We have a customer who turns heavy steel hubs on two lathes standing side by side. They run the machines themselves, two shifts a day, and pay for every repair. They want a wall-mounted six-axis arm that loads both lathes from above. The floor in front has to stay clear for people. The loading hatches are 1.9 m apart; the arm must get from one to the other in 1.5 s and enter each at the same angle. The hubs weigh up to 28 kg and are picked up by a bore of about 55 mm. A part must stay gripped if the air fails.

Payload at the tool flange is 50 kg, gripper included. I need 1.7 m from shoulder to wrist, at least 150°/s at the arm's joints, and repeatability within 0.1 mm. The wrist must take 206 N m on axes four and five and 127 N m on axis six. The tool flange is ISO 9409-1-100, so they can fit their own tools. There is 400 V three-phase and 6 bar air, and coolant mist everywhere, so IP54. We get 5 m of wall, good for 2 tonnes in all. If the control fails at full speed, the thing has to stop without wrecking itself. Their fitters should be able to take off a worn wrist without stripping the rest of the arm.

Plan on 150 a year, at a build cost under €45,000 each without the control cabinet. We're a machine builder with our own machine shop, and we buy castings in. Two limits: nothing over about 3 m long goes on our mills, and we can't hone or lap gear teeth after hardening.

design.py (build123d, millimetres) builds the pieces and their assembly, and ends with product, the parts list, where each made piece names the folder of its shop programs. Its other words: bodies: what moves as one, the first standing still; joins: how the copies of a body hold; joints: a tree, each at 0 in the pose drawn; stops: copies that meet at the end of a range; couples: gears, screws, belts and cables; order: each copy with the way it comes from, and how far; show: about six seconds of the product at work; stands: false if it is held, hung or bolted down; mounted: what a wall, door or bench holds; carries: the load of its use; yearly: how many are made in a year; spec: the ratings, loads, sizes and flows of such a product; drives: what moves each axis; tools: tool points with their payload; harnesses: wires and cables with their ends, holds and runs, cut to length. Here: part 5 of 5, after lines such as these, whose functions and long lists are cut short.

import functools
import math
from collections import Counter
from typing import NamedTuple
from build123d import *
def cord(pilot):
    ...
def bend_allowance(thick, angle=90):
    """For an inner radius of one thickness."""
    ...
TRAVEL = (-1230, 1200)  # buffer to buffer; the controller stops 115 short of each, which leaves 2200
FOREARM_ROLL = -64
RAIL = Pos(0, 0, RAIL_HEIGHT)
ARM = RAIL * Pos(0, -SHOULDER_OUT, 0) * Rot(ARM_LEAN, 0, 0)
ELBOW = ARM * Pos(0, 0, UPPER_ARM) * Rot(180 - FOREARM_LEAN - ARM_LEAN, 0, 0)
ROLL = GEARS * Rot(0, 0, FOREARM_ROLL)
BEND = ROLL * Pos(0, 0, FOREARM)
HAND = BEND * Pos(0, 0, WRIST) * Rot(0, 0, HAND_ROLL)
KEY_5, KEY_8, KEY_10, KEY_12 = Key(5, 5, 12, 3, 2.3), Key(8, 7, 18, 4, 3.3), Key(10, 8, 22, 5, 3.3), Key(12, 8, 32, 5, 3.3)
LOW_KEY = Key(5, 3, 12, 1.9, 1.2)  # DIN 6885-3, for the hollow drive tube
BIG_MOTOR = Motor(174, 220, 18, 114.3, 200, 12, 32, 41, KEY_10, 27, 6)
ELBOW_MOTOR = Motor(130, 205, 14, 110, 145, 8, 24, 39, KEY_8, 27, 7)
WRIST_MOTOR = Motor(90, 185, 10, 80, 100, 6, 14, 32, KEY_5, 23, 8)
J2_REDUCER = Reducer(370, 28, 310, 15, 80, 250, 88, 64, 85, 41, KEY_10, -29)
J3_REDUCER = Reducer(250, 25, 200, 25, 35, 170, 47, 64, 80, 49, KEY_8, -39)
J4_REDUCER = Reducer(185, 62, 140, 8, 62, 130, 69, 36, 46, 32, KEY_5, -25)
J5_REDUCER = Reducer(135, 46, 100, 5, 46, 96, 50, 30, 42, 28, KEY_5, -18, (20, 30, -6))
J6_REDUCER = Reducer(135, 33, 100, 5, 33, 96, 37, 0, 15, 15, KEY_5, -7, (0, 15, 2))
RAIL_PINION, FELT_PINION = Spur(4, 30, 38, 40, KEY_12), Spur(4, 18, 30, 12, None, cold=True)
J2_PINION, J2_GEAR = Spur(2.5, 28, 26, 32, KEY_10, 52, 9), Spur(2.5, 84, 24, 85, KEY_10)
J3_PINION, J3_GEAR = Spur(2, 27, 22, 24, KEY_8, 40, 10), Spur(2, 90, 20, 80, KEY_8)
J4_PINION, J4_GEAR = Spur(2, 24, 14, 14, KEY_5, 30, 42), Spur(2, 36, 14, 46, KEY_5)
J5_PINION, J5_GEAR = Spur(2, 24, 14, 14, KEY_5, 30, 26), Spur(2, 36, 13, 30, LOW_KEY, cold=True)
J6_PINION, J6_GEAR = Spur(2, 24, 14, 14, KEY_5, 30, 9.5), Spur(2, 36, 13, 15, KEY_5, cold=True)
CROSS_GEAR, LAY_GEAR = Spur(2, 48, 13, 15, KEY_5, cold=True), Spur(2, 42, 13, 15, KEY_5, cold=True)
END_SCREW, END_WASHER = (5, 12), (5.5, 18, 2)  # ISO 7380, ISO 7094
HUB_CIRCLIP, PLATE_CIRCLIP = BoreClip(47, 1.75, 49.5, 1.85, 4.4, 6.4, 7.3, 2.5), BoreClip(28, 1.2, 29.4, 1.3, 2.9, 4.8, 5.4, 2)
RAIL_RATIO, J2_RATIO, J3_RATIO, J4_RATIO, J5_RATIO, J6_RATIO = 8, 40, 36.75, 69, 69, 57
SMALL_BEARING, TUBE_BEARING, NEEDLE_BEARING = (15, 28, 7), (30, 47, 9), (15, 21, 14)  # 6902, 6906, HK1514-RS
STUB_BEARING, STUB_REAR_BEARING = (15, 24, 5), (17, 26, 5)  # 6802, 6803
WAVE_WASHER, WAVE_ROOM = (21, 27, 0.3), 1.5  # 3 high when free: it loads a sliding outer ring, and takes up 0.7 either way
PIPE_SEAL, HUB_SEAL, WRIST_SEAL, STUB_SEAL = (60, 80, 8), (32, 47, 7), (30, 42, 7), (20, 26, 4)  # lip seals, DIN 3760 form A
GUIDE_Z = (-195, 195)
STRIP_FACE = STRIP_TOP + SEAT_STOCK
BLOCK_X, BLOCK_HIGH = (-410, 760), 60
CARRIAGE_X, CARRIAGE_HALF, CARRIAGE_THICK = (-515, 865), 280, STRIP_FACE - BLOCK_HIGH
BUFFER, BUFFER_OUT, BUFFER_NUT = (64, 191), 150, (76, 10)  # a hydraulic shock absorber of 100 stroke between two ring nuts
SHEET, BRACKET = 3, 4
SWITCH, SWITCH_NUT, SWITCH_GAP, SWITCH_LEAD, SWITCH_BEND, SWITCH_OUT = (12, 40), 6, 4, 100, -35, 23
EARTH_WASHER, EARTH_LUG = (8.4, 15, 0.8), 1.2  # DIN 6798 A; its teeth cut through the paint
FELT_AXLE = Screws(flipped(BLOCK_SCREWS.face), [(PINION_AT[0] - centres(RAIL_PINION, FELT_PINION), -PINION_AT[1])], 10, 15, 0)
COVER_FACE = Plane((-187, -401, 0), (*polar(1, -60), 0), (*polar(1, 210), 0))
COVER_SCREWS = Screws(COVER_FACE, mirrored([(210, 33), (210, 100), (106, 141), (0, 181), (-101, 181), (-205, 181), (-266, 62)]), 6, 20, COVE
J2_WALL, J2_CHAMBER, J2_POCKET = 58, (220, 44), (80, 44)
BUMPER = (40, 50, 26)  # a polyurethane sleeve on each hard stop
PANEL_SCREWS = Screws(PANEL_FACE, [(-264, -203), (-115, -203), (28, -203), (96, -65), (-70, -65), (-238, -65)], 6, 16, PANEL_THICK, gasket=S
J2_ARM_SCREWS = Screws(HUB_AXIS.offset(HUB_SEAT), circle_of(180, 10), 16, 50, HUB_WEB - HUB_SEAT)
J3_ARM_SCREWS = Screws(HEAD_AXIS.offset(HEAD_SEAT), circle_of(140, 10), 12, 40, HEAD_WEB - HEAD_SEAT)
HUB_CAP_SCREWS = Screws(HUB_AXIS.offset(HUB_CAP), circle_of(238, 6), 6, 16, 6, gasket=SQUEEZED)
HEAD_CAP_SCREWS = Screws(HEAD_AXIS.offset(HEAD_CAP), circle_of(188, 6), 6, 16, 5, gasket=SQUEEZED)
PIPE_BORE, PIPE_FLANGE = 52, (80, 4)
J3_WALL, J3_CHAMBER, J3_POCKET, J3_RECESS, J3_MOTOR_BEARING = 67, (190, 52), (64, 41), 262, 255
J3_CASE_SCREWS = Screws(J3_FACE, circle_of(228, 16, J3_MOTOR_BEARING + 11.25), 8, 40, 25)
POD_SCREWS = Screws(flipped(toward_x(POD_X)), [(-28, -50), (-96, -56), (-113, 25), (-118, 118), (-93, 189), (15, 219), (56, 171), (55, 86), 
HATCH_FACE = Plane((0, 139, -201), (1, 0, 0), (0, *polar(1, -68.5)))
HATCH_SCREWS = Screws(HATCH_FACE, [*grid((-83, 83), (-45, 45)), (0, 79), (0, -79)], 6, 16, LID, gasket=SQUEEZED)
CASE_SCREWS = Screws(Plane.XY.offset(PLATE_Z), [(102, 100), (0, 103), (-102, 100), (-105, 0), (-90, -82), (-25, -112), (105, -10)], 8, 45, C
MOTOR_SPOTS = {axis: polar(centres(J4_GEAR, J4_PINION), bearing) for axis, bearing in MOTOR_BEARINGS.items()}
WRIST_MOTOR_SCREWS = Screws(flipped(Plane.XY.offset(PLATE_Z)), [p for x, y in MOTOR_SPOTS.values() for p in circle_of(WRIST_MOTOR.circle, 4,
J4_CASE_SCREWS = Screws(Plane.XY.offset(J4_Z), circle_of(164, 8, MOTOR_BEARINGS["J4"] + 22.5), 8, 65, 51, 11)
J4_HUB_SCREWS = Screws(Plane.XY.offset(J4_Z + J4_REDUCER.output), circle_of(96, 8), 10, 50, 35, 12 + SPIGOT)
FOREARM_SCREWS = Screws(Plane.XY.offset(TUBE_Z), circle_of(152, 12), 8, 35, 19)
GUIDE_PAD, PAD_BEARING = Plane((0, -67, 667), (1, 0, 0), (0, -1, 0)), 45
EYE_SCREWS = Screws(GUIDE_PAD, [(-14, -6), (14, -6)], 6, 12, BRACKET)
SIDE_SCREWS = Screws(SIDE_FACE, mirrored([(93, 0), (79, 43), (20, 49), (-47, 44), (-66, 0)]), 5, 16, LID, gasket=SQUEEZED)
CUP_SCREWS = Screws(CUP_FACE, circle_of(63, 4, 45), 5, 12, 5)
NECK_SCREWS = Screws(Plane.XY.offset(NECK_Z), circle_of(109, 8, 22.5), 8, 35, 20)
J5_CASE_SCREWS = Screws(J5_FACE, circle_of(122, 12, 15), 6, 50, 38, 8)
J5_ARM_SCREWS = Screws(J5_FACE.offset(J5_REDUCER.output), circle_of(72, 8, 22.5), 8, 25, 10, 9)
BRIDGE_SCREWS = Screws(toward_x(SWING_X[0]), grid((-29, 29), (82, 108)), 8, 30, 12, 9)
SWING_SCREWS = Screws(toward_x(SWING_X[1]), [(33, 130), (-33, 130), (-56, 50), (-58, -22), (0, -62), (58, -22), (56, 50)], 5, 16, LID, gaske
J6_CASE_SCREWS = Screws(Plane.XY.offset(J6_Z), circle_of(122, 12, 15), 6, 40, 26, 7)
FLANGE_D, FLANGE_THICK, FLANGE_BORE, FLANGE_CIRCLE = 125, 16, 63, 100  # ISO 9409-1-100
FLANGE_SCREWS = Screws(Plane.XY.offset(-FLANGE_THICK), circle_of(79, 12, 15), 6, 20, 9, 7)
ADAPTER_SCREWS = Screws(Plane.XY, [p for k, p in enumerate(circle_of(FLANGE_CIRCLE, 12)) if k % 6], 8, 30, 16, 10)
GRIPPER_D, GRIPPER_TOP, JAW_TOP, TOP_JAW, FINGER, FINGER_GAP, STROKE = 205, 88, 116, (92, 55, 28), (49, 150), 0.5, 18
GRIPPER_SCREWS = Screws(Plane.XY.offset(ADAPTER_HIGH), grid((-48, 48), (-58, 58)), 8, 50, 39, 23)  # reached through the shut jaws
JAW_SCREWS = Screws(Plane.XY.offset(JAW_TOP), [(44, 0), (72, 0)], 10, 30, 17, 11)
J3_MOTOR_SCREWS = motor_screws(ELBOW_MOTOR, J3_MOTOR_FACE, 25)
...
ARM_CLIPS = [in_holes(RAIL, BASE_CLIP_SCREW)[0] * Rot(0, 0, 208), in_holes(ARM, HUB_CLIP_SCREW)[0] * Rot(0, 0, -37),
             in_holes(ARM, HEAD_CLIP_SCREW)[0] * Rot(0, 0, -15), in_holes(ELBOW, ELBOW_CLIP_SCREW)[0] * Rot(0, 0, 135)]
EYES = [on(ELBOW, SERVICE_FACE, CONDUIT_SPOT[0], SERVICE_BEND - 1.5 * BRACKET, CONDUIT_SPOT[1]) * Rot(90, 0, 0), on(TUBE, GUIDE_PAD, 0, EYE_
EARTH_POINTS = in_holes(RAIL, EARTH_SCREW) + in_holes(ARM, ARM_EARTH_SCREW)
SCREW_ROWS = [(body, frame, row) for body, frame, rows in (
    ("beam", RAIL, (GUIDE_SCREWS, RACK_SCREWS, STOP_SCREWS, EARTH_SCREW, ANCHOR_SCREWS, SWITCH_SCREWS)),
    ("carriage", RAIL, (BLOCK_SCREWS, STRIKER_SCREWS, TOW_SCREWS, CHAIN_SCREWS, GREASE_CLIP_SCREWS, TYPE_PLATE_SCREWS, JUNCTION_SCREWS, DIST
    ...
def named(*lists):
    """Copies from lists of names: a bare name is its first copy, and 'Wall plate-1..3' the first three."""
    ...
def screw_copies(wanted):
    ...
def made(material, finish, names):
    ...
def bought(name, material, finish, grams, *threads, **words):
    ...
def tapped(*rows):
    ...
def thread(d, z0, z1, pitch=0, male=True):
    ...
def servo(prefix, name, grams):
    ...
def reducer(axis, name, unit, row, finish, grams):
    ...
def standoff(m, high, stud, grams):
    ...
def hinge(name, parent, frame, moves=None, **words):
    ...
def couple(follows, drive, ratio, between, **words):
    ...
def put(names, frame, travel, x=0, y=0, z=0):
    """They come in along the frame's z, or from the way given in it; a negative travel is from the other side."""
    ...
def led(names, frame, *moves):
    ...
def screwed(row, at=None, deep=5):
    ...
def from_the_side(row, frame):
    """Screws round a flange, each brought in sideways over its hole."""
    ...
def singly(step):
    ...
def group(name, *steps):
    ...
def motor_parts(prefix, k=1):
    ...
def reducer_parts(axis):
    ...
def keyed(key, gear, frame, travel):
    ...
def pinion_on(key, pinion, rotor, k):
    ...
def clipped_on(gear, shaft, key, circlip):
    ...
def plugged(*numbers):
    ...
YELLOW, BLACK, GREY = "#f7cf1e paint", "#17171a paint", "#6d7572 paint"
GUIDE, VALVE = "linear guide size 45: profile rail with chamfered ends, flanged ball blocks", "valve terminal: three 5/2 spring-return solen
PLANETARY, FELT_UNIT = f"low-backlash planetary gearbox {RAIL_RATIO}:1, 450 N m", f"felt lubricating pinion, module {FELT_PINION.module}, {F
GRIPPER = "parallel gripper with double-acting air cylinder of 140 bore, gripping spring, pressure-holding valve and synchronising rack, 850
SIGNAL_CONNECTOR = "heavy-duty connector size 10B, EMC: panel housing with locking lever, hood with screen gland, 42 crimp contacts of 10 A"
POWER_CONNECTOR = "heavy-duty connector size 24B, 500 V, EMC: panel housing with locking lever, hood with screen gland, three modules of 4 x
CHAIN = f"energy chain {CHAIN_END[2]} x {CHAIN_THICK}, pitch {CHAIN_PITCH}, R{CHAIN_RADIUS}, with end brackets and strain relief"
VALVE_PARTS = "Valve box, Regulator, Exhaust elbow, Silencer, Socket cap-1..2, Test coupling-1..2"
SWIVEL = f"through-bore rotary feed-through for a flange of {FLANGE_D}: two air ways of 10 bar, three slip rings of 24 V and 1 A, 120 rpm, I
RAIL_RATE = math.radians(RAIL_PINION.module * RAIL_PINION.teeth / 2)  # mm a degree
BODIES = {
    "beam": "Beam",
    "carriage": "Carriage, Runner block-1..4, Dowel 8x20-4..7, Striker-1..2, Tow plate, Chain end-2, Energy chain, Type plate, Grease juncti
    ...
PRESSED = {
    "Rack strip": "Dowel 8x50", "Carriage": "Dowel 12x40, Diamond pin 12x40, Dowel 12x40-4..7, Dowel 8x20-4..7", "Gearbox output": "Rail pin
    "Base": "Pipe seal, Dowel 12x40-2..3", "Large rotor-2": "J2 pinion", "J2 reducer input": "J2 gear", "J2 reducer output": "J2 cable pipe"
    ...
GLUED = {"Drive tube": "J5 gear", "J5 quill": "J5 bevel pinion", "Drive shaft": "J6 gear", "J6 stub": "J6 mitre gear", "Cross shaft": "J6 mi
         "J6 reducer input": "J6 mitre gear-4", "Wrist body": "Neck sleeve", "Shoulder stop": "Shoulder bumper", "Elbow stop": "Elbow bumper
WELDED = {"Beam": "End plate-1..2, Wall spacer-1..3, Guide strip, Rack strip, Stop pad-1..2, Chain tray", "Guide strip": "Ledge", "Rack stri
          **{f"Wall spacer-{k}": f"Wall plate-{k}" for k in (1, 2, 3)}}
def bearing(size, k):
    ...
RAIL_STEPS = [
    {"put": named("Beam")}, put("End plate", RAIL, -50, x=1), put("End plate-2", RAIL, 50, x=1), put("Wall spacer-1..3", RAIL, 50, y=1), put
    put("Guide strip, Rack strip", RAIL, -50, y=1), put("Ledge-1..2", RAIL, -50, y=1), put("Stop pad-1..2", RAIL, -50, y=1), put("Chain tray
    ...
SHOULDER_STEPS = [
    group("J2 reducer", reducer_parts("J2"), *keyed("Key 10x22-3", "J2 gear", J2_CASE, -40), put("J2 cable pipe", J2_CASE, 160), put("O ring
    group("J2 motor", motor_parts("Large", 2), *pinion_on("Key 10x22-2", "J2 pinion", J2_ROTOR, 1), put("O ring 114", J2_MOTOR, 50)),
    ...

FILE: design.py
ELBOW_STEPS = [
    group("J3 reducer", reducer_parts("J3"), *keyed("Key 8x18-2", "J3 gear", J3_INPUT, -40), put("J3 cable pipe", J3_CASE, 130), put("O ring 200", J3_CASE, -60)),
    group("J3 motor", motor_parts("Elbow"), *pinion_on("Key 8x18", "J3 pinion", J3_ROTOR, 2), put("O ring 110", J3_MOTOR, 50)),
    group("elbow", "Elbow housing", put("Pipe seal-2, Elbow stop", J3_CASE, 100), put("Elbow bumper", J3_CASE, 40), put("@J3 reducer", J3_CASE, 140), screwed(J3_CASE_SCREWS),
          led("Pipe bush-3", ELBOW, (-20, 0, 0), (0, 170, 0), (0, 0, 200)), put("@J3 motor", J3_MOTOR, -260), screwed(J3_MOTOR_SCREWS),
          put("Hub post-2", J3_CASE, -220), screwed(BLANKING_SCREW), *plugged(4, 5)),
    put("@elbow", J3_CASE, -60), screwed(J3_ARM_SCREWS), put("Hub post, Short post, Pipe bush-2, Pipe bush-4", J3_CASE, 130)]
WRIST_STEPS = [
    group("neck sleeve", "Neck sleeve", put("Wrist seal", BEND, 20)),
    group("quill", "J5 quill", put(bearing(6802, 1), BEND, 20), put(bearing(6803, 1), BEND, -60), put("J6 stub", BEND, -230), put("Stub seal", BEND, -60), put(bearing(6906, 2), BEND, 160), put("@neck sleeve", BEND, 150),
          put(bearing(6906, 3), BEND, 70), put("Tube spacer", BEND, 60), put("Key 5x12-5", NECK, 15, x=1), put("Shaft spacer-4", BEND, 30), put("Key 5x12-7", BEND, 25, x=1)),
    group("J5 reducer", reducer_parts("J5"), put("Tube spacer-2", J5_UNIT, -40), *keyed("Key 5x12-8", "J5 bevel gear", J5_UNIT * HALF_PITCH, -40), put("O ring 100", J5_UNIT, -40)),
    group("J6 reducer", reducer_parts("J6"), led("Key 5x12-13", BEND, (4, 0, 0), (0, 0, -30)), *singly(put("J6 mitre gear-4, End washer-3, End screw-3, O ring 100-2", BEND, -30))),
    group("lay shaft", "Lay shaft", put(bearing(6902, 4), LAY, -40), put(bearing(6902, 5), LAY, 50), put("Shaft spacer-3", LAY, -30), put("Key 5x12-11", LAY, 15, x=1)),
    group("swing arm", "Swing arm", put("Wave washer", CROSS, -20), put(bearing(6902, 3), CROSS, -20), *plugged(13)),
    group("swing", "J6 housing", put("Wave washer-2", LAY, 80), put("J6 mitre gear-3", BEND, 70), put("@lay shaft", LAY, 100), put("End washer-2", BEND, 70), led("End screw-2", BEND, (-14, 0, 0), (0, 0, 70)),
          put("Dowel 8x20-1..2", LAY, 50), put("@swing arm", LAY, 50), screwed(BRIDGE_SCREWS), *clipped_on("Lay gear", LAY, 12, 4), put("@J6 reducer", BEND, 40), screwed(J6_CASE_SCREWS), *plugged(14, 15)),
    group("cross shaft", "Cross shaft", *keyed("Key 5x12-9", "J6 mitre gear-2", CROSS, -40), put("Shaft spacer-2", CROSS, -20), put(bearing(6902, 2), CROSS, -20), put("Bearing cup", CROSS, -20)),
    group("wrist", "Wrist body", led("J5 bevel pinion", BEND, (0, 0, 37), (110, 0, 0)), put("@quill", BEND, -160), put("Set screw-6", SET_SCREWS[5], 60),
          *singly(led("J6 mitre gear, End washer, End screw", BEND, (0, 0, 22), (100, 0, 0))), *plugged(8, 9, 10, 11, 12), put("@J5 reducer", CROSS, 50), screwed(J5_CASE_SCREWS),
          led("@swing", BEND, (2.2, 0, 0), (0, 0, 200)), screwed(J5_ARM_SCREWS), put("@cross shaft", CROSS, -250), screwed(CUP_SCREWS),
          *clipped_on("Cross gear", CROSS, 10, 2), put("Swing gasket", CROSS, 20), put("Swing cover", CROSS, 20), screwed(SWING_SCREWS),
          put("Wrist gasket", CROSS, -20), put("Wrist cover", CROSS, -20), screwed(SIDE_SCREWS))]
FOREARM_STEPS = [
    *(group(f"{axis} motor", motor_parts("Wrist", k), *pinion_on(f"Key 5x12-{k}", f"{axis} pinion", WRIST_ROTORS[k - 1], k + 2), put(f"O ring 80-{k}", ROLL, 70)) for k, axis in enumerate(MOTOR_SPOTS, 1)),
    # Each long shaft's bearing is pressed on by its inner ring, on the bench, and then drops into its warmed housing
    group("drive shaft", "Drive shaft", put(bearing(6902, 1), ROLL, -20), put("Circlip-6", ROLL, -10)),
    group("motor plate", "Motor plate", put("Dowel 8x35, Diamond pin 8x35", ROLL, 30), put("@drive shaft", ROLL, 20), *singly(put("Plate circlip, Shaft spacer", ROLL, 730)),
          *keyed("Key 5x12-6", "J6 gear", ROLL, 730), put("Circlip", ROLL, 730)),
    group("drive tube", "Drive tube", put("Needle bearing", ROLL, -40), put("Needle bearing-2", ROLL, 160), put(bearing(6906, 1), ROLL, -160), *singly(put("Spiral ring-1..2", ROLL, -160))),
    group("forearm hub", "Forearm hub", put("Diamond pin 8x20-1..2", ROLL, 20), put("@drive tube", ROLL, 180), *singly(put("Hub circlip, Hub seal", ROLL, 540))),
    group("J4 reducer", reducer_parts("J4"), *keyed("Key 5x12-4", "J4 gear", ROLL, -30), put("O ring 140", ROLL, -40)),
    group("forearm", "Gear case", *plugged(6, 7), put("@J4 reducer", ROLL, 50), screwed(J4_CASE_SCREWS), put("@forearm hub", ROLL, 130), screwed(J4_HUB_SCREWS),
          led("Low key", ROLL, (3, 0, 0), (0, 0, -40)), *singly(put("J5 gear, Spiral ring-3", ROLL, -40)),
          put("Forearm", ROLL, 520), *from_the_side(FOREARM_SCREWS, TUBE), put("Diamond pin 8x20-3..4", ROLL, 20),
          put("@motor plate", ROLL, -730), *(put(f"@{axis} motor", ROLL, -80) for axis in MOTOR_SPOTS), screwed(WRIST_MOTOR_SCREWS)),
    put("@forearm", ROLL, 240), *singly(screwed(CASE_SCREWS, deep=200)), put("@wrist", ROLL, 90), *from_the_side(NECK_SCREWS, BEND)]
CLOSING_STEPS = [
    put("Earth lock washer-2", J2_CASE, 120), screwed(ARM_EARTH_SCREW),
    # The harnesses are laid here, and their clamps are then closed round them
    put("Large clip", J2_CASE, -20), screwed(BASE_CLIP_SCREW), put("Large clip-2..3", J2_CASE, 80), screwed(HUB_CLIP_SCREW), screwed(HEAD_CLIP_SCREW),
    led("Large clip-4", ELBOW, (-2, 0, 0), (0, -70, 25), (-130, 0, 0)), screwed(ELBOW_CLIP_SCREW, deep=110),
    put("Small clip-1..2, Tube clip-5..6", RAIL, -30, y=1), screwed(RAIL_CLIP_SCREWS), screwed(ENCODER_CLIP_SCREWS),
    group("service plate", "Service plate", put("Valve tag", SERVICES, 20), screwed(TAG_SCREWS)), put("@service plate", SERVICES, 80), put("O ring 21-1..2", SERVICES, 20),
    put(VALVE_PARTS, SERVICES, 110), screwed(SERVICE_SCREWS), screwed(VALVE_SCREWS),
    group("panel", "Connector panel", put("Panel socket, Signal plug", RAIL, 30), put("Power socket, Power plug", RAIL, 30), screwed(SOCKET_SCREWS), put("Air coupling", RAIL, 40), put("O ring 12", RAIL, 20), put("Battery box", RAIL, 30), screwed(BATTERY_SCREWS),
          put("Lubricator", RAIL, 30), put("Board standoff-1..4", RAIL, -30), put("Encoder board", RAIL, -30), screwed(BOARD_SCREWS)),
    put("Panel gasket", RAIL, 20), put("@panel", RAIL, 120), screwed(PANEL_SCREWS),
    put("Shoulder gasket", on(RAIL, COVER_FACE), 200), put("Hub gasket, Head gasket", J2_CASE, 30), put("Pod gasket", SERVICES, 50), put("Hatch gasket", on(ELBOW, HATCH_FACE), 50),
    put("Shoulder cover", on(RAIL, COVER_FACE), 200), screwed(COVER_SCREWS), put("Shoulder cap, Elbow cap", J2_CASE, 30), screwed(HUB_CAP_SCREWS, deep=60), screwed(HEAD_CAP_SCREWS),
    put("Pod cover", SERVICES, 50), screwed(POD_SCREWS), put("Hatch cover", on(ELBOW, HATCH_FACE), 50), screwed(HATCH_SCREWS),
    put("Conduit eye", on(TUBE, GUIDE_PAD), 30), screwed(EYE_SCREWS), put("Grommet, Guide ring", ROLL, 20)]
HAND_STEPS = [
    put("Tool flange", HAND, 20), screwed(FLANGE_SCREWS),
    group("adapter", "Adapter", put("Dowel 8x20-3", HAND, -30), put("Swivel rotor, Swivel stator", HAND, -40), screwed(SWIVEL_SCREWS), put("Conduit arm", BEND, 80, y=1), screwed(STATOR_SCREWS)),
    put("@adapter", HAND, 120), screwed(ADAPTER_SCREWS), screwed(CONDUIT_ARM_SCREWS), put("Conduit clip", CONDUIT_CLIP, 30), screwed(CONDUIT_CLIP_SCREW),
    put("Gripper body, Gripper end block-1..2, Gripper jaw-1..2", HAND, 20), screwed(GRIPPER_SCREWS, deep=35), put("Finger-1..2", HAND, 20), *(screwed(row, at) for row in (END_BLOCK_SCREWS, JAW_SCREWS) for at in JAWS)]

# ---- Wiring
# Rails, all from the controller's cabinet through the energy chain; its two-channel stop circuit cuts the first two, so that the brakes fall in.
# Their breakers and fuses are in the cabinet. The beam and the upper arm have earth screws; carriage, base and elbow are earthed through their motors.
#   400 V three-phase, one amplifier channel a motor: power cable, power socket, then U, V, W, PE of J1 and J2 (16 A), J3 (8 A), J4 to J6 (3.3 A); peaks are up to 2.5 times that, and J1's amplifier is limited to about twice
#   24 V, one brake output a motor, 1 A each: power cable, power socket, two pins of each motor's plug
#   24 V, 0.15 A, and one twisted serial pair an encoder: signal cable, signal socket, trunk cable, encoder board
#   5 V, 0.6 A, from the fused regulator on that board: one cable to each encoder, of which the longest loses 0.07 V;
#     all are screened, and their drain wires (SHIELD) run through every plug and reach the earthed panel by the board's standoffs
#   6 V backup, 1 mA: battery box, resettable fuse and diode on the encoder board, the same cables
#   24 V, 0.5 A, tool I/O: signal cable, signal socket, valve box (solenoid output, input of the gripper's sensor); the overtravel switches go straight to the stop circuit
#   6 bar air: blue hose, air coupling, tube through the arm, valve box, two tubes in the conduit, rotary feed-through, gripper
# The valve's spring grips and its solenoid lets go; after a stop or a burst hose, the gripper's own spring and pressure-holding valve keep the part.
MOTORS = dict(zip(AXES, [("Large", 1, BIG_MOTOR, J1_MOTOR, J1_MOTOR), ("Large", 2, BIG_MOTOR, J2_STATOR, J2_ENCODER), ("Elbow", 1, ELBOW_MOTOR, J3_MOTOR, J3_ENCODER),
                         *(("Wrist", k, WRIST_MOTOR, at, at) for k, at in enumerate(WRIST_MOTORS, 1))]))
PHASE_WIRE = {"Large": ("4 mm2", 16), "Elbow": ("AWG16", 8), "Wrist": ("AWG18", 3.3)}
CHAIN_CORE = {"4 mm2": 6, "AWG16": 1.5, "AWG18": 0.75, "AWG22": 0.5}
MOTOR_CORES = {"U": "brown", "V": "black", "W": "grey", "PE": "green-yellow", "BRAKE": "red", "BRAKE_0V": "blue"}
M23_PINS, MINI_FIT_PINS = (1, 2, 6, 3, 4, 5), (1, 2, 3, 4, 5, 6)  # of these cores; an M23 plug of 5 + PE has its leading earth contact in place 3, bonded to the shell
POWER_WIRES = [(f"{axis}_{net}", f"{axis} power.{pin}", colour, *(("AWG22", 1) if "BRAKE" in net else (PHASE_WIRE[size][0], PHASE_WIRE[size][1] * (net != "PE"))))
               for axis, (size, _, motor, *_) in MOTORS.items()
               for pin, (net, colour) in zip(MINI_FIT_PINS if motor is WRIST_MOTOR else M23_PINS, MOTOR_CORES.items())]
POWER_WIRES.sort(key=lambda wire: -CHAIN_CORE[wire[3]])  # J1 to J3 take the twelve 40 A contacts
POWER_WIRES.append(("PE", "arm earth.1", "green-yellow", "AWG16", 0))
TOOL_NETS, SENSOR_NETS = ("+24V", "RELEASE", "GRIPPED", "0V"), ("+24V", "GRIPPED", "0V")
SENSOR_COLOURS, M12_PINS = ("brown", "black", "blue"), (1, 4, 3)  # supply, signal and 0 V, to IEC 60947-5-2
AIR_LINES, TOOL_HOSE = ("open", "shut"), "PU hose 10x7 blue"
CORE_COLOURS = ("brown", "white", "black", "blue", "grey")
ENCODER_KIND, LABEL = "3x2x0.14 screened twisted-pair robot cable", "a label with the axis's number"


def end(copy, by, frame, **words):
    return {"on": named(copy)[0], "by": by, "at": point(frame), "out": way(frame), "row": way(frame, 1, 0, 0), **words}


def hold(frame, copy=None):
    return {"at": point(frame), "along": way(frame), **({"by": named(copy)[0]} if copy else {})}


def aimed(frame, at, along):
    return frame * Plane(at, z_dir=along).location


def clipped(copy, frame, d, row=None):
    """row: the screws that close it, once the harness is laid."""
    return hold(aimed(frame, clip_eye(d), (0, 1, 0)), copy) | ({"after": screwed(row)["put"][-1]} if row else {})


def via(frame, *spots):
    return [point(frame, *spot) for spot in spots]


def sleeved(*run):
    return {"via": list(run), "cover": "braid"}


def insert(copy, line, count):
    frame = on(RAIL, PANEL_TOP, *SOCKET_SPOTS[line], -10) * OVER
    return end(copy, "ferrule", frame, pins={str(k + 1): point(frame, 7 * (k % 4 - 1.5), 7 * (k // 4 - count // 8)) for k in range(count)})


def cable(kind, d, first, last, nets, amps=0.1, start=1):
    return {"kind": kind, "d": d, "from": first, "to": last, "cores": [[net, str(start + k), str(k + 1), CORE_COLOURS[k % 5], amps] for k, net in enumerate(nets)]}


def sensor_cable(kind, d, first, last, nets, pins=(1, 2, 3)):
    return {"kind": kind, "d": d, "from": first, "to": last, "cores": [[net, str(pin), str(k), colour, 0.1] for k, (net, pin, colour) in enumerate(zip(nets, pins, SENSOR_COLOURS), 1)]}


def hose(kind, d, first, last):
    return {"kind": kind, "d": d, "from": first, "to": last}


def air_ports(prefix, copy, frame, ports):
    return {f"{prefix} {name}": end(copy, "fitting", on(frame, ports, *spot)) for name, spot in zip(AIR_LINES, PORT_PAIR)}


def tied(line):
    """Over the edge of the tow plate's flap."""
    x, rise, turn = TOW_TIES[line]
    edge = on(RAIL, TOW_FACE, x, TOW_FOLD, -BRACKET) * Rot(-TOW_FLAP, 0, 0) * Pos(0, TOW_TOP - TOW_FOLD - bend_allowance(BRACKET, TOW_FLAP), 1.5 * BRACKET)
    return hold(edge * Rot(TOW_FLAP - rise, 0, 0) * Pos(0, CHAIN_LINES[line][1] / 2 + 1, 0) * Rot(0, turn, 0)) | {"tie": "Tow plate-1"}


def supply(line, last, bow, arch, spots, lead):
    """From the cabinet through the energy chain, in a bow to the tow plate's flap, and in an arch to the panel."""
    anchor, tow = (aimed(on(RAIL, face), (0, 0, CHAIN_LINES[line][0]), (-1, 0, 0)) for face in (CHAIN_ANCHOR, CHAIN_TOW))
    return {"name": f"{line.capitalize()} supply", "ends": {"cabinet": {"by": "open", "at": point(anchor, z=-55), "out": way(anchor)}, "panel": last},
            "holds": {"anchor": hold(anchor * up(-45), "Chain end"), "tow": hold(tow, "Chain end-2"), "relief": hold(tow * up(-45), "Chain end-2"), "flap": tied(line)},
            "runs": [["cabinet", 10, "anchor"], {"via": ["anchor", CHAIN_LINKS * CHAIN_PITCH + CHAIN_END[0] + 45, "tow"], "chain": True}, ["tow", 45, "relief", bow, "flap", arch, *via(RAIL, *spots), "panel"]], "cables": [lead]}


def hooded(line, socket, amps):
    return end(socket, "heavy-duty", on(RAIL, PANEL_TOP, *SOCKET_SPOTS[line], SOCKET_HIGH + HOODS[line] + GLAND_HIGH - 10), drawn=f"{line.capitalize()} plug-1", keyed="coding pins", amps=amps, fitted_in_place=True)


EARTH, ARM_EARTH = (at * up(EARTH_WASHER[2]) for at in EARTH_POINTS)
ARM_EARTH_COPY, = screwed(ARM_EARTH_SCREW)["put"]
VALVE_BACK = [SERVICES * Pos(*spot) * OVER for spot in VALVE_INLETS]
ANGLED = {"J1 power": way(J1_MOTOR), "J1 encoder": way(J1_MOTOR, 1, 0, 0), "J3 power": way(J3_MOTOR)}
MOTOR_ENDS = {name: end(f"{size} {part}-{k}", plugs[motor is WRIST_MOTOR], on(frame, mouth), keyed=LABEL, fitted_in_place=axis == "J1", **({"exit": ANGLED[name], "row": list(Vector(ANGLED[name]).cross(Vector(way(on(frame, mouth)))))} if name in ANGLED else {}))
              for axis, (size, k, motor, *frames) in MOTORS.items()
              for name, part, plugs, frame, mouth in zip((f"{axis} power", f"{axis} encoder"), ("encoder" if motor is WRIST_MOTOR else "stator", "encoder"), (("M23 6", "Mini-Fit 2x3"), ("M12 8", "Micro-Fit 2x3")), frames, sockets(motor))}
BLOCK_NIPPLES = [aimed(RAIL, (x + 70 * side, CARRIAGE_THICK + 9, z), (side, 0, 0)) for x, side in zip(BLOCK_X, (1, -1)) for z in GUIDE_Z]
GREASE_OUTLETS = [*(aimed(GREASE_BLOCK, (0, side * DISTRIBUTOR[1] / 2, 10), (0, side, 0)) for side in (1, -1)), *(aimed(GREASE_BLOCK, (DISTRIBUTOR[0] / 2, k * GREASE_PITCH, 10), (1, 0, 0)) for k in (1, 0, -1))]
GREASE_POINTS = {**{f"block {k}": end(f"Runner block-{k}", "fitting", at) for k, at in enumerate(BLOCK_NIPPLES, 1)}, "felt": end("Felt axle", "fitting", aimed(FELT_POST, (0, 12, 14), (0, 1, 0)))}
ELBOW_TAILS = {"J3 power": [85], "J4 power": [195, (0, 135, -140)], "J4 encoder": [225, (15, 150, -150)], "J5 power": [110], "J5 encoder": [165, (-88, 180, -135)], "J6 power": [85], "J6 encoder": [140, (-72, 135, -140), (-45, 125, -168)]}
HARNESSES = [
    # Between the clips at J2 and at J3 the wires lie loose and greased, each twisting by itself, and are clamped untwisted at mid-range:
    # 130 degrees each way on 0.35 m of axis, and 115 on 0.3 m, or 385 a metre, where 4.2 mm robot cable bears 430
    {"name": "Arm", "after": ARM_EARTH_COPY,
     "ends": {"power": insert("Power socket", "power", len(POWER_WIRES)), "signal": insert("Panel socket", "signal", len(TRUNK_NETS + TOOL_NETS)),
              "air": end("Air coupling", "fitting", on(RAIL, PANEL_TOP, *HOSE_SPOT, -22) * OVER),
              **{name: {"board": "Encoder board-1", "ref": f"J{k}", "keyed": LABEL} for k, name in enumerate([*(f"{axis} board" for axis in AXES[1:]), "trunk"], 2)},
              "arm earth": end(ARM_EARTH_COPY, "ring M8", aimed(ARM_EARTH, (0, 0, 0), (0, 1, 0)), row=way(ARM_EARTH)),
              **{name: plug for name, plug in MOTOR_ENDS.items() if name != "J1 encoder"}, "valve": end("Valve box", "Micro-Fit 2x2", VALVE_BACK[0]), "valve air": end("Valve box", "fitting", VALVE_BACK[1])},
     "holds": {"base": hold(aimed(RAIL, (-130, -170, 30), (0.2, 0.4, -1))), "board": hold(aimed(ENCODER_BOARD, (0, 0, 110), (0, 0, 1))),
               "gland": hold(GLANDS[0] * up(GLAND_HIGH - 5), "Cable gland"),
               **{f"rail clip {k}": clipped(f"Small clip-{k}", at, RAIL_BUNDLE, RAIL_CLIP_SCREWS) for k, at in enumerate(RAIL_CLIPS, 1)},
               **{f"clip {k}": clipped(f"Large clip-{k}", at, ARM_BUNDLE, ARM_CLIP_SCREWS[k - 1]) for k, at in enumerate(ARM_CLIPS, 1)},
               "elbow": hold(aimed(ELBOW, (-86, 100, -106), (0.3, 1, -0.6)))},
     "runs": [sleeved("power", 275, *via(RAIL, (-160, -110, 20)), "base"), ["signal", 310, *via(RAIL, (-220, -130, 20)), "base"], ["air", 295, *via(RAIL, (-80, -100, 20)), "base"],
              ["signal", 360, *via(RAIL, (-190, -190, 95), (-70, -195, 95)), "trunk"], sleeved("base", 125, "board"), *(["board", 110, f"{axis} board"] for axis in AXES[1:]),
              ["power", 600, *via(RAIL, (-150, -90, -30), (-70, -100, -120), (70, -100, -122)), "gland", 215, "rail clip 1", 131, "rail clip 2", 395, *via(RAIL, (560, -130, -170)), "J1 power"],
              sleeved("power", 280, *via(RAIL, (-195, -75, 60)), "J2 power"), ["base", 540, *via(RAIL, (-140, -235, -85), (-135, -320, -105), (-160, -394, -80), (-215, -402, -66), (-262, -445, -30)), "J2 encoder"],
              sleeved("base", 355, *via(RAIL, (-150, -230, 125), (-160, -330, 145)), "clip 1"),
              ["clip 1", 430, *via(J2_CASE, (0, 0, -J2_WALL), (0, 0, J2_REDUCER.output + 60)), "clip 2"],
              sleeved("clip 2", 855, *via(ARM, (145, 45, 78), (112, 10, 140), (168, 0, 330), (196, 0, 600)), "clip 3"),
              ["clip 3", 635, *via(J3_CASE, (0, 0, J3_REDUCER.output), (0, 0, -J3_WALL)), "clip 4"], sleeved("clip 4", 110, "elbow"),
              ["clip 2", 210, *via(ARM, (130, 0, 75)), "arm earth"], *(["elbow", length, *via(ELBOW, *spots), name] for name, (length, *spots) in ELBOW_TAILS.items()),
              ["elbow", 290, *via(ELBOW, (-150, -68, 5), (-115, -30, 5), (-70, 40, -70)), "J3 encoder"],
              *(["elbow", 180, *via(ELBOW, (-82, 152, -80), (-75, y, -20 - z)), name] for name, (y, z) in zip(("valve", "valve air"), VALVE_INLETS))],
     "wires": [[net, f"power.{k}", pin, f"{size} flex 600 V {colour}", amps] for k, (net, pin, colour, size, amps) in enumerate(POWER_WIRES, 1) if "J1" not in net],
     "cables": [{"kind": "4x4+2x0.5 screened servo cable 600 V", "d": RAIL_BUNDLE, "from": "power", "to": "J1 power",
                 "cores": [[net, str(k), pin[-1], f"{colour} {size}", amps] for k, (net, pin, colour, size, amps) in enumerate(POWER_WIRES, 1) if "J1" in net]},
                cable("9x2x0.14 screened twisted-pair cable", 5.7, "signal", "trunk", TRUNK_NETS, 0.3), *(cable(ENCODER_KIND, 4.2, f"{axis} board", f"{axis} encoder", ENCODER_NETS[axis]) for axis in AXES[1:]),
                cable("4x0.14 robot cable", 4.2, "signal", "valve", TOOL_NETS, 0.3, len(TRUNK_NETS) + 1), hose("PU hose 6x4 blue", 6, "air", "valve air")]},
    {"name": "Rail encoder", "after": ARM_EARTH_COPY,
     "ends": {"board": {"board": "Encoder board-1", "ref": "J1", "keyed": LABEL}, "motor": MOTOR_ENDS["J1 encoder"]},
     "holds": {"gland": hold(GLANDS[1] * up(GLAND_HIGH - 5), "Encoder gland"), **{f"clip {k}": clipped(f"Tube clip-{k + len(GREASE_CLIPS)}", at, GREASE_BUNDLE, ENCODER_CLIP_SCREWS) for k, at in enumerate(ENCODER_CLIPS, 1)}},
     "runs": [["board", 510, *via(RAIL, (-40, -140, 0), (10, -105, -140)), "gland", 205, "clip 1", 216, "clip 2", 610, *via(RAIL, (600, -130, -190), (630, -350, -90)), "motor"]],
     "cables": [cable(ENCODER_KIND, ENCODER_CABLE, "board", "motor", ENCODER_NETS["J1"])]},
    {"name": "Earth",
     "ends": {"stud": end("Screw M8x12", "ring M8", aimed(EARTH, (0, 0, 0), (1, 0, 0)), row=way(EARTH)), "cabinet": {"by": "open", "at": point(EARTH, 120, 0, 30), "out": way(EARTH, -1, 0, 0)}},
     "runs": [["stud", 118, "cabinet"]], "wires": [["PE", "stud.1", "cabinet.1", "6 mm2 green-yellow"]]},
    {"name": "Battery", "after": "Encoder board-1",
     "ends": {"cells": end("Battery box", "lead", on(RAIL, BATTERY_SCREWS.face, z=-BATTERY_BUSH) * OVER), "board": {"board": "Encoder board-1", "ref": "J8"}},
     "runs": [["cells", 95, "board"]], "wires": [["CELLS", "cells.1", "board.1", "AWG24 red", 0.01], ["GND", "cells.2", "board.2", "AWG24 black", 0.01]]},
    supply("power", hooded("power", "Power socket", 16), 188, 394, [(-280, 28, 475), (-218, -56, 490)],
           {"kind": "8x6+5x1.5+12x0.75+12x0.5 screened hybrid chain cable 600 V", "d": CHAIN_LINES["power"][1], "from": "cabinet", "to": "panel",
            "cores": [[net, str(k), str(k), f"{colour} {CHAIN_CORE[size]} mm2", amps] for k, (net, _, colour, size, amps) in enumerate(POWER_WIRES, 1)]}),
    supply("signal", hooded("signal", "Panel socket", 10), 142, 345, [(-293, 17, 426), (-249, -67, 435)], cable("11x2x0.25 screened twisted-pair chain cable", CHAIN_LINES["signal"][1], "cabinet", "panel", TRUNK_NETS + TOOL_NETS, 0.3)),
    supply("air", end("Air coupling", "fitting", on(RAIL, PANEL_TOP, *HOSE_SPOT, COUPLING_HIGH)), 110, 482, [(-315, -18, 448), (-219, -99, 500)], hose("PU hose 20x13 blue", CHAIN_LINES["air"][1], "cabinet", "panel")),
    {"name": "Tool",
     "ends": {"sensor": end("Regulator", "M12 4", on(SERVICES, JUNCTION_SOCKETS[1])), "rings": end("Swivel stator", "screw", on(BEND, STATOR_PORTS, *STATOR_GLAND)),
              **air_ports("valve", "Valve box", SERVICES, VALVE_OUTLETS), **air_ports("swivel", "Swivel stator", BEND, STATOR_PORTS)},
     "holds": {"loop": hold(aimed(on(SERVICES, TIE_BRIDGE), (0, 0, 9.6), (1, 0, 0))) | {"tie": "Regulator-1"},
               "mouth": hold(EYES[0] * up(-75)), "eye": hold(EYES[0], "Grommet"), "port": clipped("Conduit clip", CONDUIT_CLIP, CONDUIT)},
     "runs": [["valve open", 176, "mouth"], ["valve shut", 171, "mouth"],
              ["sensor", 410, *via(SERVICES, (25, -315, 24), (-32, -316, 30), (-88, -256, 34), (-88, -186, 36), (-25, -152, 36)), "loop", 126, "mouth"],
              {"via": ["mouth", 75, "eye", CONDUIT_LONG, *via(EYES[1], (0, 0, 0)), *via(BEND, (250, 0, -295), (360, 125, -240), (370, 195, -90), (280, 140, 45)), "port"], "cover": "conduit 23"},
              ["port", 54.5, "swivel open"], ["port", 54.5, "swivel shut"], ["port", 54.5, "rings"]],
     "cables": [sensor_cable("3x0.34 robot cable yellow", 7, "sensor", "rings", SENSOR_NETS, M12_PINS), *(hose(TOOL_HOSE, 10, f"valve {name}", f"swivel {name}") for name in AIR_LINES)]},
    {"name": "Tool input",
     "ends": {"input": end("Valve box", "M12 4", on(SERVICES, INPUT_SOCKET)), "junction": end("Regulator", "lead", on(SERVICES, JUNCTION_SOCKETS[0]))},
     "runs": [["input", 185, *via(SERVICES, (22, -65, 36)), "junction"]], "cables": [sensor_cable("3x0.34 cable black", 6, "input", "junction", SENSOR_NETS, M12_PINS)]},
    *({"name": f"Gripper {name}",
       "ends": {"swivel": end("Swivel rotor", "fitting", on(HAND, ROTOR_PORTS, *spot)), "gripper": end("Gripper body", "fitting", on(HAND, GRIPPER_PORTS, *spot))},
       "runs": [["swivel", long, "gripper"]], "cables": [hose(TOOL_HOSE, 10, "swivel", "gripper")]} for name, spot, long in zip(AIR_LINES, PORT_PAIR, (94, 64))),

    {"name": "Gripper sensor",
     "ends": {"rings": end("Swivel rotor", "lead", on(HAND, ROTOR_PORTS, *ROTOR_GLAND)), "gripper": end("Gripper body", "screw", on(HAND, GRIPPER_PORTS, *GRIPPER_GLAND))},
     "runs": [["rings", 34, "gripper"]], "cables": [sensor_cable("3x0.14 cable", 3.5, "rings", "gripper", SENSOR_NETS)]},
    *({"name": f"Grease line {k}",
       "ends": {"pump": end("Lubricator", "fitting", on(LUBRICATOR, LUBRICATOR_PORTS, side)), "block": end("Grease junction", "fitting", aimed(JUNCTION, (-27, side, 12), (-1, 0, 0)))},
       "runs": [["pump", 750 - 3 * side, *via(RAIL, (-195, -290, 245 - 2 * side), (-340, -250, 130 - side), (-370, -90, 75 - side), (-405 + side, -30, 10)), "block"]], "cables": [hose("PA hose 6x4 black", 6, "pump", "block")]}
      for k, side in ((1, -GREASE_PITCH / 2), (2, GREASE_PITCH / 2))),
    {"name": "Grease inlet", "after": "Runner block-1",
     "ends": {"junction": end("Grease junction", "fitting", in_holes(RAIL, GREASE_WAY)[0] * OVER), "inlet": end("Grease distributor", "fitting", aimed(GREASE_BLOCK, (-DISTRIBUTOR[0] / 2, 15, 10), (-1, 0, 0)))},
     "runs": [["junction", 100, "inlet"]], "cables": [hose("PA hose 6x4 black", 6, "junction", "inlet")]},
    {"name": "Grease feed", "after": "Runner block-1",
     "ends": {**{f"outlet {k}": end("Grease distributor", "fitting", at) for k, at in enumerate(GREASE_OUTLETS, 1)}, **GREASE_POINTS},
     "holds": {f"clip {k}": clipped(f"Tube clip-{k}", at, GREASE_BUNDLE) for k, at in enumerate(GREASE_CLIPS, 1)},
     "runs": [["outlet 1", 185, "block 1"], ["outlet 2", 230, "block 2"], *([f"outlet {k}", 180, "clip 1"] for k in (3, 4, 5)), ["clip 1", 208, "clip 2", 293, "clip 3", 223, "clip 4"], ["clip 3", 120, "felt"],
              ["clip 4", 195, *via(RAIL, (665, 64, -100), (645, 64, -165)), "block 3"], ["clip 4", 325, *via(RAIL, (675, 64, -10), (645, 64, 160)), "block 4"]],
     "cables": [hose("PA hose 4x2 black", 4, f"outlet {k}", name) for k, name in enumerate(GREASE_POINTS, 1)]},
    *({"name": f"Overtravel switch {k}",
       "ends": {"switch": end(f"Overtravel switch-{k}", "lead", at * up(-SWITCH[1]) * OVER), "cabinet": {"by": "open", "at": point(at, 0, -90, -130), "out": way(at, 0, 1, 0)}},
       "runs": [["switch", 145, "cabinet"]], "cables": [sensor_cable("3x0.14 cable", 3.5, "switch", "cabinet", ("+24V", f"OVERTRAVEL_{k}", "0V"))]}
      for k, at in enumerate(SWITCHES, 1))]


product = {
    "name": "Six-axis top loader, 50 kg",
    "yearly": 150,
    "pieces": {
        **made("structural steel S355", GREY, "Beam, Wall spacer, Guide strip, Rack strip, Ledge"),
        **made("mild steel S235", GREY, "End plate, Wall plate, Chain tray, Stop pad, Switch bracket"),
        **made("mild steel S235", YELLOW, "Stop block, Connector panel"),
        **made("mild steel S235", BLACK, "Service plate, Conduit eye, Conduit arm"),
        **made("mild steel S235", "#a2925a paint", "Tow plate"),
        **made("ductile iron", YELLOW, "Base, Upper arm"),
        **made("aluminium A356", "#8b8c8e paint", "Carriage"),
        **made("aluminium A356", YELLOW, "Shoulder cover, Shoulder cap, Elbow housing, Gear case, Forearm, Wrist body"),
        **made("aluminium 5052-H32", YELLOW, "Elbow cap, Pod cover, Hatch cover, Wrist cover, Swing cover"),
        **made("aluminium 5052-H32", "#e9e5dc paint", "Type plate, Valve tag"),
        **made("aluminium 7075-T6", YELLOW, "Motor plate, Forearm hub, Swing arm"),
        **made("aluminium A356", BLACK, "J6 housing"),
        **made("aluminium 7075-T6", BLACK, "Adapter"),
        **made("aluminium 6061-T6", "aluminium", "Bearing cup, Neck sleeve, Striker"),
        **made("case-hardening steel 16MnCr5", "steel", "Rail pinion, J2 pinion, J2 gear, J3 pinion, J3 gear, J4 pinion, J4 gear, J5 pinion, J5 gear, J6 pinion, J6 gear, "
               "Cross gear, Lay gear, J5 bevel pinion, J5 bevel gear, J6 mitre gear"),
        **made("steel C45", "steel", "Rack, J2 cable pipe, J3 cable pipe, Tube spacer, Shaft spacer"),
        **made("bearing steel 100Cr6", "steel", "Drive shaft"),
        **made("alloy steel 42CrMo4", "steel", "Drive tube, J5 quill, J6 stub, Cross shaft, Lay shaft, Finger"),
        **made("alloy steel 42CrMo4", "blackened steel", "Tool flange, Shoulder stop, Elbow stop"),
        **made("rubber", "black rubber", "Shoulder gasket, Panel gasket, Hub gasket, Head gasket, Pod gasket, Hatch gasket, Wrist gasket, Swing gasket"),
        **made("FR4", "green", "Encoder board"),
        "Guide rail": bought(GUIDE, "bearing steel 100Cr6", "steel", 43300),
        "Runner block": bought(GUIDE, "bearing steel 100Cr6", "steel", 2800, *tapped(BLOCK_HOLES)),
        "Buffer": bought("self-compensating hydraulic shock absorber M64 x 2, stroke 100, 3700 J a stroke", "steel", "blackened steel", 3700, thread(BUFFER[0], BUFFER_NUT[1] + 5, BUFFER_NUT[1] + 5 - BUFFER[1], 2)),
        "Buffer nut": bought("slotted locking ring M64 x 2 for a shock absorber", "steel", "blackened steel", 100, thread(BUFFER[0], 0, BUFFER_NUT[1], 2, male=False)),
        "Overtravel switch": bought("inductive proximity switch M12x1, 8 mm on all metals, 24 V, normally closed", "brass", "chrome", 30, thread(12, 0, -SWITCH[1], 1)),
        "Energy chain": bought(CHAIN, "PA6-GF30", "black plastic", 3800),
        "Chain end": bought(CHAIN, "PA6-GF30", "black plastic", 480, *tapped(*CHAIN_END_HOLES)),
        "Grease junction": bought("grease junction block with check valves, two inlets, one outlet at the back", "steel", "blackened steel", 190),
        "Grease distributor": bought("progressive grease distributor, one inlet, five outlets", "steel", "blackened steel", 280),
        "Felt axle": bought(FELT_UNIT, "steel", "zinc steel", 160, thread(FELT_AXLE.m, 0, -FELT_AXLE.length)),
        "Felt pinion": bought(FELT_UNIT, "felt", "grey felt", 45),
        "Lubricator": bought("automatic grease lubricator 250 cm3, two outlets", "PA6", "white plastic", 650, thread(12, 0, -8)),
        **dict.fromkeys(("Shoulder bumper", "Elbow bumper"), bought("polyurethane sleeve {} x {} x {}, 90 Shore A".format(*BUMPER), "polyurethane", "black plastic", 22)),
        "Gearbox case": bought(PLANETARY, "steel", "black paint", 22000, *tapped(GEARBOX_HOLES)),
        "Gearbox output": bought(PLANETARY, "steel", "steel", 6000),
        "Gearbox input": bought(PLANETARY, "steel", "steel", 1000),
        **servo("Large", "30 N m, 3500 rpm", (15000, 8000, 5000, 1000)),
        **servo("Elbow", "12 N m, 4000 rpm", (7000, 3500, 2300, 500)),
        **servo("Wrist", "4 N m, 5000 rpm", (2700, 1300, 1000, 300)),
        **reducer("J2", f"hollow cycloidal reducer {J2_RATIO}:1, 3100 N m", J2_REDUCER, J2_ARM_SCREWS, "black paint", (30000, 23000, 2000)),
        **reducer("J3", f"hollow cycloidal reducer {J3_RATIO}:1, 1200 N m", J3_REDUCER, J3_ARM_SCREWS, "black paint", (9500, 8500, 1200)),
        **reducer("J4", f"hollow cycloidal reducer {J4_RATIO}:1, 400 N m", J4_REDUCER, J4_HUB_SCREWS, "black paint", (5000, 4500, 400)),
        **reducer("J5", f"hollow cycloidal reducer {J5_RATIO}:1, 250 N m", J5_REDUCER, J5_ARM_SCREWS, YELLOW, (2200, 1900, 300)),
        **reducer("J6", f"cycloidal reducer {J6_RATIO}:1, 170 N m", J6_REDUCER, FLANGE_SCREWS, "black paint", (1900, 1400, 100)),
        "Panel socket": bought(SIGNAL_CONNECTOR, "aluminium A380", "#8d9092 paint", 190),
        "Signal plug": bought(SIGNAL_CONNECTOR, "aluminium A380", "#8d9092 paint", 230),
        "Power socket": bought(POWER_CONNECTOR, "aluminium A380", "#8d9092 paint", 330),
        "Power plug": bought(POWER_CONNECTOR, "aluminium A380", "#8d9092 paint", 520),
        "Air coupling": bought("bulkhead air coupling M12, 13 mm hose to 6 mm tube, 10 bar", "brass", "brass", 420, thread(12, 0, -21)),
        "Battery box": bought("battery box with four 1.5 V C cells and leads, 6 V, IP65", "ABS", "black plastic", 350),
        "Cable gland": bought("screw-in gland M25 x 1.5 for one cable of 9 to 17 mm, IP68", "PA6", "black plastic", 22, thread(25, 0, -9, 1.5)),
        "Encoder gland": bought("screw-in gland M16 x 1.5 for one cable of 4.5 to 10 mm, IP68", "PA6", "black plastic", 9, thread(16, 0, -9, 1.5)),
        "Pipe bush": bought(f"push-in edge protection bush for a pipe of {PIPE_BORE} bore", "PA6", "black plastic", 14),
        "Conduit clip": bought(f"cushioned loop clamp {CONDUIT} mm for an M6 screw", "zinc steel", "black rubber", 23),
        "Tube clip": bought(f"cushioned loop clamp {GREASE_BUNDLE} mm for an M6 screw", "zinc steel", "black rubber", 8),
        "Small clip": bought(f"cushioned loop clamp {RAIL_BUNDLE} mm for an M6 screw", "zinc steel", "black rubber", 11),
        "Large clip": bought(f"cushioned loop clamp {ARM_BUNDLE} mm for an M6 screw", "zinc steel", "black rubber", 17),
        **{name: bought("rubber grommet, {} bore, for a {} hole".format(*size), "rubber", "black rubber", 24) for name, size in (("Grommet", GROMMET), ("Guide ring", GUIDE_RING))},
        "Board standoff": standoff(3, BOARD_DROP, 6, 2), "Short post": standoff(6, POST, 10, 22), "Long post": standoff(6, 2 * POST, 10, 44), "Hub post": standoff(6, 3 * POST, 10, 66),
        "Valve box": bought(VALVE, "aluminium A380", "#c3c4c4 paint", 1100),
        "Regulator": bought(VALVE, "aluminium A380", "black paint", 450),
        "Exhaust elbow": bought(VALVE, "brass", "brass", 70),
        "Silencer": bought(VALVE, "brass", "brass", 25),
        "Socket cap": bought(VALVE, "brass", "chrome", 18),
        "Test coupling": bought(VALVE, "brass", "chrome", 22),
        "Swivel stator": bought(SWIVEL, "aluminium 6061-T6", "black paint", 520, *tapped(STATOR_HOLES)),
        "Swivel rotor": bought(SWIVEL, "aluminium 6061-T6", "black paint", 580, *tapped(ROTOR_HOLES)),
        "Gripper body": bought(GRIPPER, "aluminium 7075-T6", "#b7a88f paint", 5620, *tapped(*END_BLOCK_HOLES)),
        "Gripper end block": bought(GRIPPER, "aluminium 7075-T6", "#5c584e paint", 190),
        "Gripper jaw": bought(GRIPPER, "steel", "#d3c8b6 paint", 2200, *tapped(JAW_SCREWS.tapped())),
        # The 6906 are shielded and greased for life, as the quill's rear one runs on the dry side of the wrist's seal
        **{f"{side} ring {number}": bought("ball bearing {}{} C3, {} x {} x {}".format(number, shields, *size), "bearing steel 100Cr6", "steel", g)  # C3: the press fits take up a normal clearance
           for number, shields, size, grams in ((6902, "", SMALL_BEARING, (7.5, 15)), (6802, "", STUB_BEARING, (4, 6)), (6803, "", STUB_REAR_BEARING, (4, 7)), (6906, "-2Z", TUBE_BEARING, (18, 30)))
           for side, g in zip(("Inner", "Outer"), grams)},
        "Needle bearing": bought("drawn cup needle bearing HK1514-RS, 15 x 21 x 14", "bearing steel 100Cr6", "steel", 12),
        **{name: bought("rotary shaft seal {} x {} x {}, type A, nbr".format(*size), "rubber NBR", "black rubber", g) for name, size, g in (("Pipe seal", PIPE_SEAL, 40), ("Hub seal", HUB_SEAL, 15), ("Wrist seal", WRIST_SEAL, 11), ("Stub seal", STUB_SEAL, 2))},
        **{f"Key {key.w}x{key.length}": bought(f"round-ended key {key.w} x {key.h} x {key.length} to DIN 6885", "steel C45", "steel", g) for key, g in ((KEY_5, 2), (KEY_8, 7), (KEY_10, 12), (KEY_12, 22))},
        "Low key": bought(f"round-ended low key {LOW_KEY.w} x {LOW_KEY.h} x {LOW_KEY.length} to DIN 6885-3", "steel C45", "steel", 1.3),
        "Earth lock washer": bought("serrated lock washer DIN6798 A M8, zinc plated", "steel", "zinc steel", 1),
        "Wave washer": bought("wave spring washer {} x {} x {}, 3 high, for a ball bearing of 28".format(*WAVE_WASHER), "spring steel", "blackened steel", 0.5, flexible=True),
        "Circlip": bought("shaft circlip DIN 471 15 x 1, groove 14.3 x 1.1", "spring steel", "blackened steel", 0.7, flexible=True),
        **{name: bought("bore circlip DIN 472 {} x {}, groove {} x {}".format(*clip), "spring steel", "blackened steel", g, flexible=True) for name, clip, g in (("Hub circlip", HUB_CIRCLIP, 6.5), ("Plate circlip", PLATE_CIRCLIP, 1.8))},
        "Spiral ring": bought("light spiral retaining ring for a 30 shaft, groove 29 x 0.8", "spring steel", "steel", 1.2, flexible=True),
        "End washer": bought("extra large plain washer {} x {} x {}, zinc plated".format(*END_WASHER), "steel", "zinc steel", 3.6),
        "End screw": {"bought": "ISO7380 M{}x{}".format(*END_SCREW), "finish": "blackened steel"},
        "Grease plug": bought("taper screw plug DIN906 M10x1, steel, hexagon socket 5", "steel", "blackened steel", 4, thread(10, 0, -8, 1)),
        **{f"Dowel {size}": {"bought": f"ISO2338 {size}"} for size in ("8x20", "8x35", "8x50", "12x40")}, "Set screw": {"bought": "ISO4026 M5x8"}, "Switch nut": {"bought": "ISO4035 M12x1"},
        **{f"Diamond pin {size}": bought(f"straight diamond locating pin {size}, shank p6, head e7, hardened", "steel", "steel", g) for size, g in (("8x20", 7), ("8x35", 11), ("12x40", 30))},
        **{f"O ring {bore}": {"bought": f"ORING {bore}x{thick}", "material": "rubber NBR"} for bore, thick in (VALVE_RING, (BATTERY_BUSH_D, cord(BATTERY_BUSH_D)))},
        **{f"O ring {unit.pilot:.0f}": {"bought": f"ORING {unit.pilot:.0f}x{cord(unit.pilot)}", "material": "rubber NBR"}
           for unit in (J2_REDUCER, J3_REDUCER, J4_REDUCER, J5_REDUCER, BIG_MOTOR, ELBOW_MOTOR, WRIST_MOTOR)},
        # Class 12.9, set with medium threadlocker, which also seals the holes that end in a gear chamber or a cable room; it isn't drawn
        **{f"Screw M{row.m}x{row.length}": {"bought": f"ISO4762 M{row.m}x{row.length}", "finish": "blackened steel"} for _, _, row in SCREW_ROWS}},
    "bodies": {body: named(names) + screw_copies(lambda b, frame, row: b == body) for body, names in BODIES.items()},
    # The bolted metal faces from the elbow's mouth to the tool flange have a film of flange sealant, which isn't drawn
    "joins": [[*named(host), copy, join] for join, pairs in (("weld", WELDED), ("glue", GLUED), ("press", PRESSED)) for host, names in pairs.items() for copy in named(names)],
    "joints": [
        {"name": "J1", "type": "slide", "on": "beam", "moves": "carriage", "at": point(RAIL, 0, STRIP_FACE), "axis": [1, 0, 0], "range": list(TRAVEL)},
        hinge("J2", "carriage", J2_CASE, "upper arm", range=[-71, 190]),
        hinge("J3", "upper arm", J3_CASE, "elbow", range=[-190, 40]),
        hinge("J4", "elbow", J4_UNIT, "forearm", range=[ROLL_MIDDLE - 360, ROLL_MIDDLE + 360]),
        hinge("J5", "forearm", J5_UNIT, "swing", range=[-125, 125]),
        hinge("J6", "swing", J6_UNIT, "hand", range=[-360, 360]),
        *({"name": body, "type": "slide", "on": "hand", "moves": body, "at": point(at, z=GRIPPER_TOP), "axis": way(at, 1, 0, 0), "range": [0, STROKE]} for body, at in zip(("jaw", "other jaw"), JAWS)),
        hinge("rail pinion", "carriage", GEARBOX), hinge("felt pinion", "carriage", FELT), hinge("J1 rotor", "carriage", J1_MOTOR),
        hinge("J2 input", "carriage", J2_CASE), hinge("J2 rotor", "carriage", J2_MOTOR),
        hinge("J3 input", "elbow", J3_CASE), hinge("J3 rotor", "elbow", J3_MOTOR),
        hinge("J4 input", "elbow", J4_UNIT), *(hinge(f"{axis} rotor", "elbow", at) for axis, at in zip(MOTOR_SPOTS, WRIST_MOTORS)),
        hinge("J5 input", "forearm", J5_UNIT), hinge("drive tube", "forearm", TUBE_BEARINGS[0]),
        hinge("J6 input", "swing", J6_UNIT), hinge("lay shaft", "swing", LAY), hinge("cross shaft", "forearm", CROSS), hinge("drive shaft", "forearm", SMALL_BEARINGS[0])],
    "stops": [{"joint": "J1", "at": at, "between": [f"Striker-{k}", f"Buffer-{k}"]} for k, at in enumerate(TRAVEL, 1)]
             + [{"joint": body, "at": at, "between": [f"Gripper jaw-{k}", "Gripper body-1"]} for k, body in enumerate(("jaw", "other jaw"), 1) for at in (0, STROKE)],
    "couples": [
        couple("rail pinion", "J1", -1 / RAIL_RATE, "Rail pinion, Rack"),
        couple("felt pinion", "rail pinion", -RAIL_PINION.teeth / FELT_PINION.teeth, "Felt pinion, Rail pinion"),
        couple("J1 rotor", "rail pinion", RAIL_RATIO, "Gearbox input, Gearbox output", unit=True),
        *(couple(f"{axis} input", axis, ratio, f"{axis} reducer input, {axis} reducer output", unit=True)
          for axis, ratio in (("J2", J2_RATIO), ("J3", J3_RATIO), ("J4", J4_RATIO), ("J5", J5_RATIO), ("J6", J6_RATIO))),
        *(couple(f"{axis} rotor", drive, -gear.teeth / pinion.teeth, f"{axis} pinion, {axis} gear")
          for axis, drive, pinion, gear in (("J2", "J2 input", J2_PINION, J2_GEAR), ("J3", "J3 input", J3_PINION, J3_GEAR), ("J4", "J4 input", J4_PINION, J4_GEAR),
                                            ("J5", "drive tube", J5_PINION, J5_GEAR), ("J6", "drive shaft", J6_PINION, J6_GEAR))),
        couple("drive tube", "J5 input", 1, "J5 bevel pinion, J5 bevel gear"),
        couple("lay shaft", "J6 input", -1, "J6 mitre gear-3..4"),
        couple("cross shaft", "lay shaft", -LAY_GEAR.teeth / CROSS_GEAR.teeth, "Cross gear, Lay gear"),
        couple("drive shaft", "cross shaft", -1, "J6 mitre gear-1..2"),
        couple("other jaw", "jaw", 1, "Gripper jaw-2, Gripper jaw", unit=True)],
    "drives": [{"joint": joint, "by": named(f"{size} stator-{k}, {size} rotor-{k}"), "rated": rated, "peak": peak, "speed": speed, "brake": True, **words}
               for joint, size, k, rated, peak, speed, words in (
                   ("J1", "Large", 1, 3700, 7500, 2360, {}), ("J2", "Large", 2, 3050, 7600, 175, {}), ("J3", "Elbow", 1, 1200, 3000, 175, {}),
                   ("J4", "Wrist", 1, 310, 700, 250, {}), ("J5", "Wrist", 2, 250, 600, 250, {"with": "J4"}), ("J6", "Wrist", 3, 170, 420, 355, {"with": "J5"}))]
              + [{"joint": "jaw", "by": named("Gripper body, Gripper jaw"), "rated": 8500, "peak": 8500, "speed": 60}],
    "tools": [{"on": "Tool flange-1", "at": point(HAND), "payload_kg": 50}],
    "harnesses": HARNESSES,
    "order": RAIL_STEPS + SHOULDER_STEPS + ELBOW_STEPS + WRIST_STEPS + FOREARM_STEPS + CLOSING_STEPS + HAND_STEPS,
    "show": [{"move": {"J1": -500, "J2": 0, "J3": -60.5, "J4": -FOREARM_ROLL, "J5": 78, "J6": -180}, "seconds": 1.2},
             {"move": {"J2": 30, "J5": 48}, "seconds": 0.7}, {"move": {"jaw": STROKE}, "seconds": 0.3}, {"move": {"J2": -10, "J5": 88}, "seconds": 0.7},
             {"move": {"J1": 1050, "J6": 180}, "seconds": 1.2},
             {"move": {"J2": 30, "J5": 48}, "seconds": 0.7}, {"move": {"jaw": 0}, "seconds": 0.3}, {"move": {"J2": 0, "J5": 78}, "seconds": 0.5},
             {"move": {joint: 0 for joint in ("J1", "J3", "J4", "J5", "J6")}, "seconds": 1}],
    "carries": [{"on": ["Tool flange-1"], "newtons": 490}],
    "stands": False,
    "mounted": named("Wall plate-1..3"),
    "spec": {"grams": 1810000, "volts": 400, "ip": 54, "mates": [["Tool flange-1", f"PCD {FLANGE_CIRCLE}"]],
             "loads": [{"on": "Stop block-1", "newtons": 30000, "way": [-1, 0, 0], "at": point(on(STOPS[0], BUFFER_FACE), 0, BUFFER_NUT[0] / 2)},
                       *({"joint": joint, "newton_metres": moment} for joint, moment in (("J4", 206), ("J5", 206), ("J6", 127)))]}}
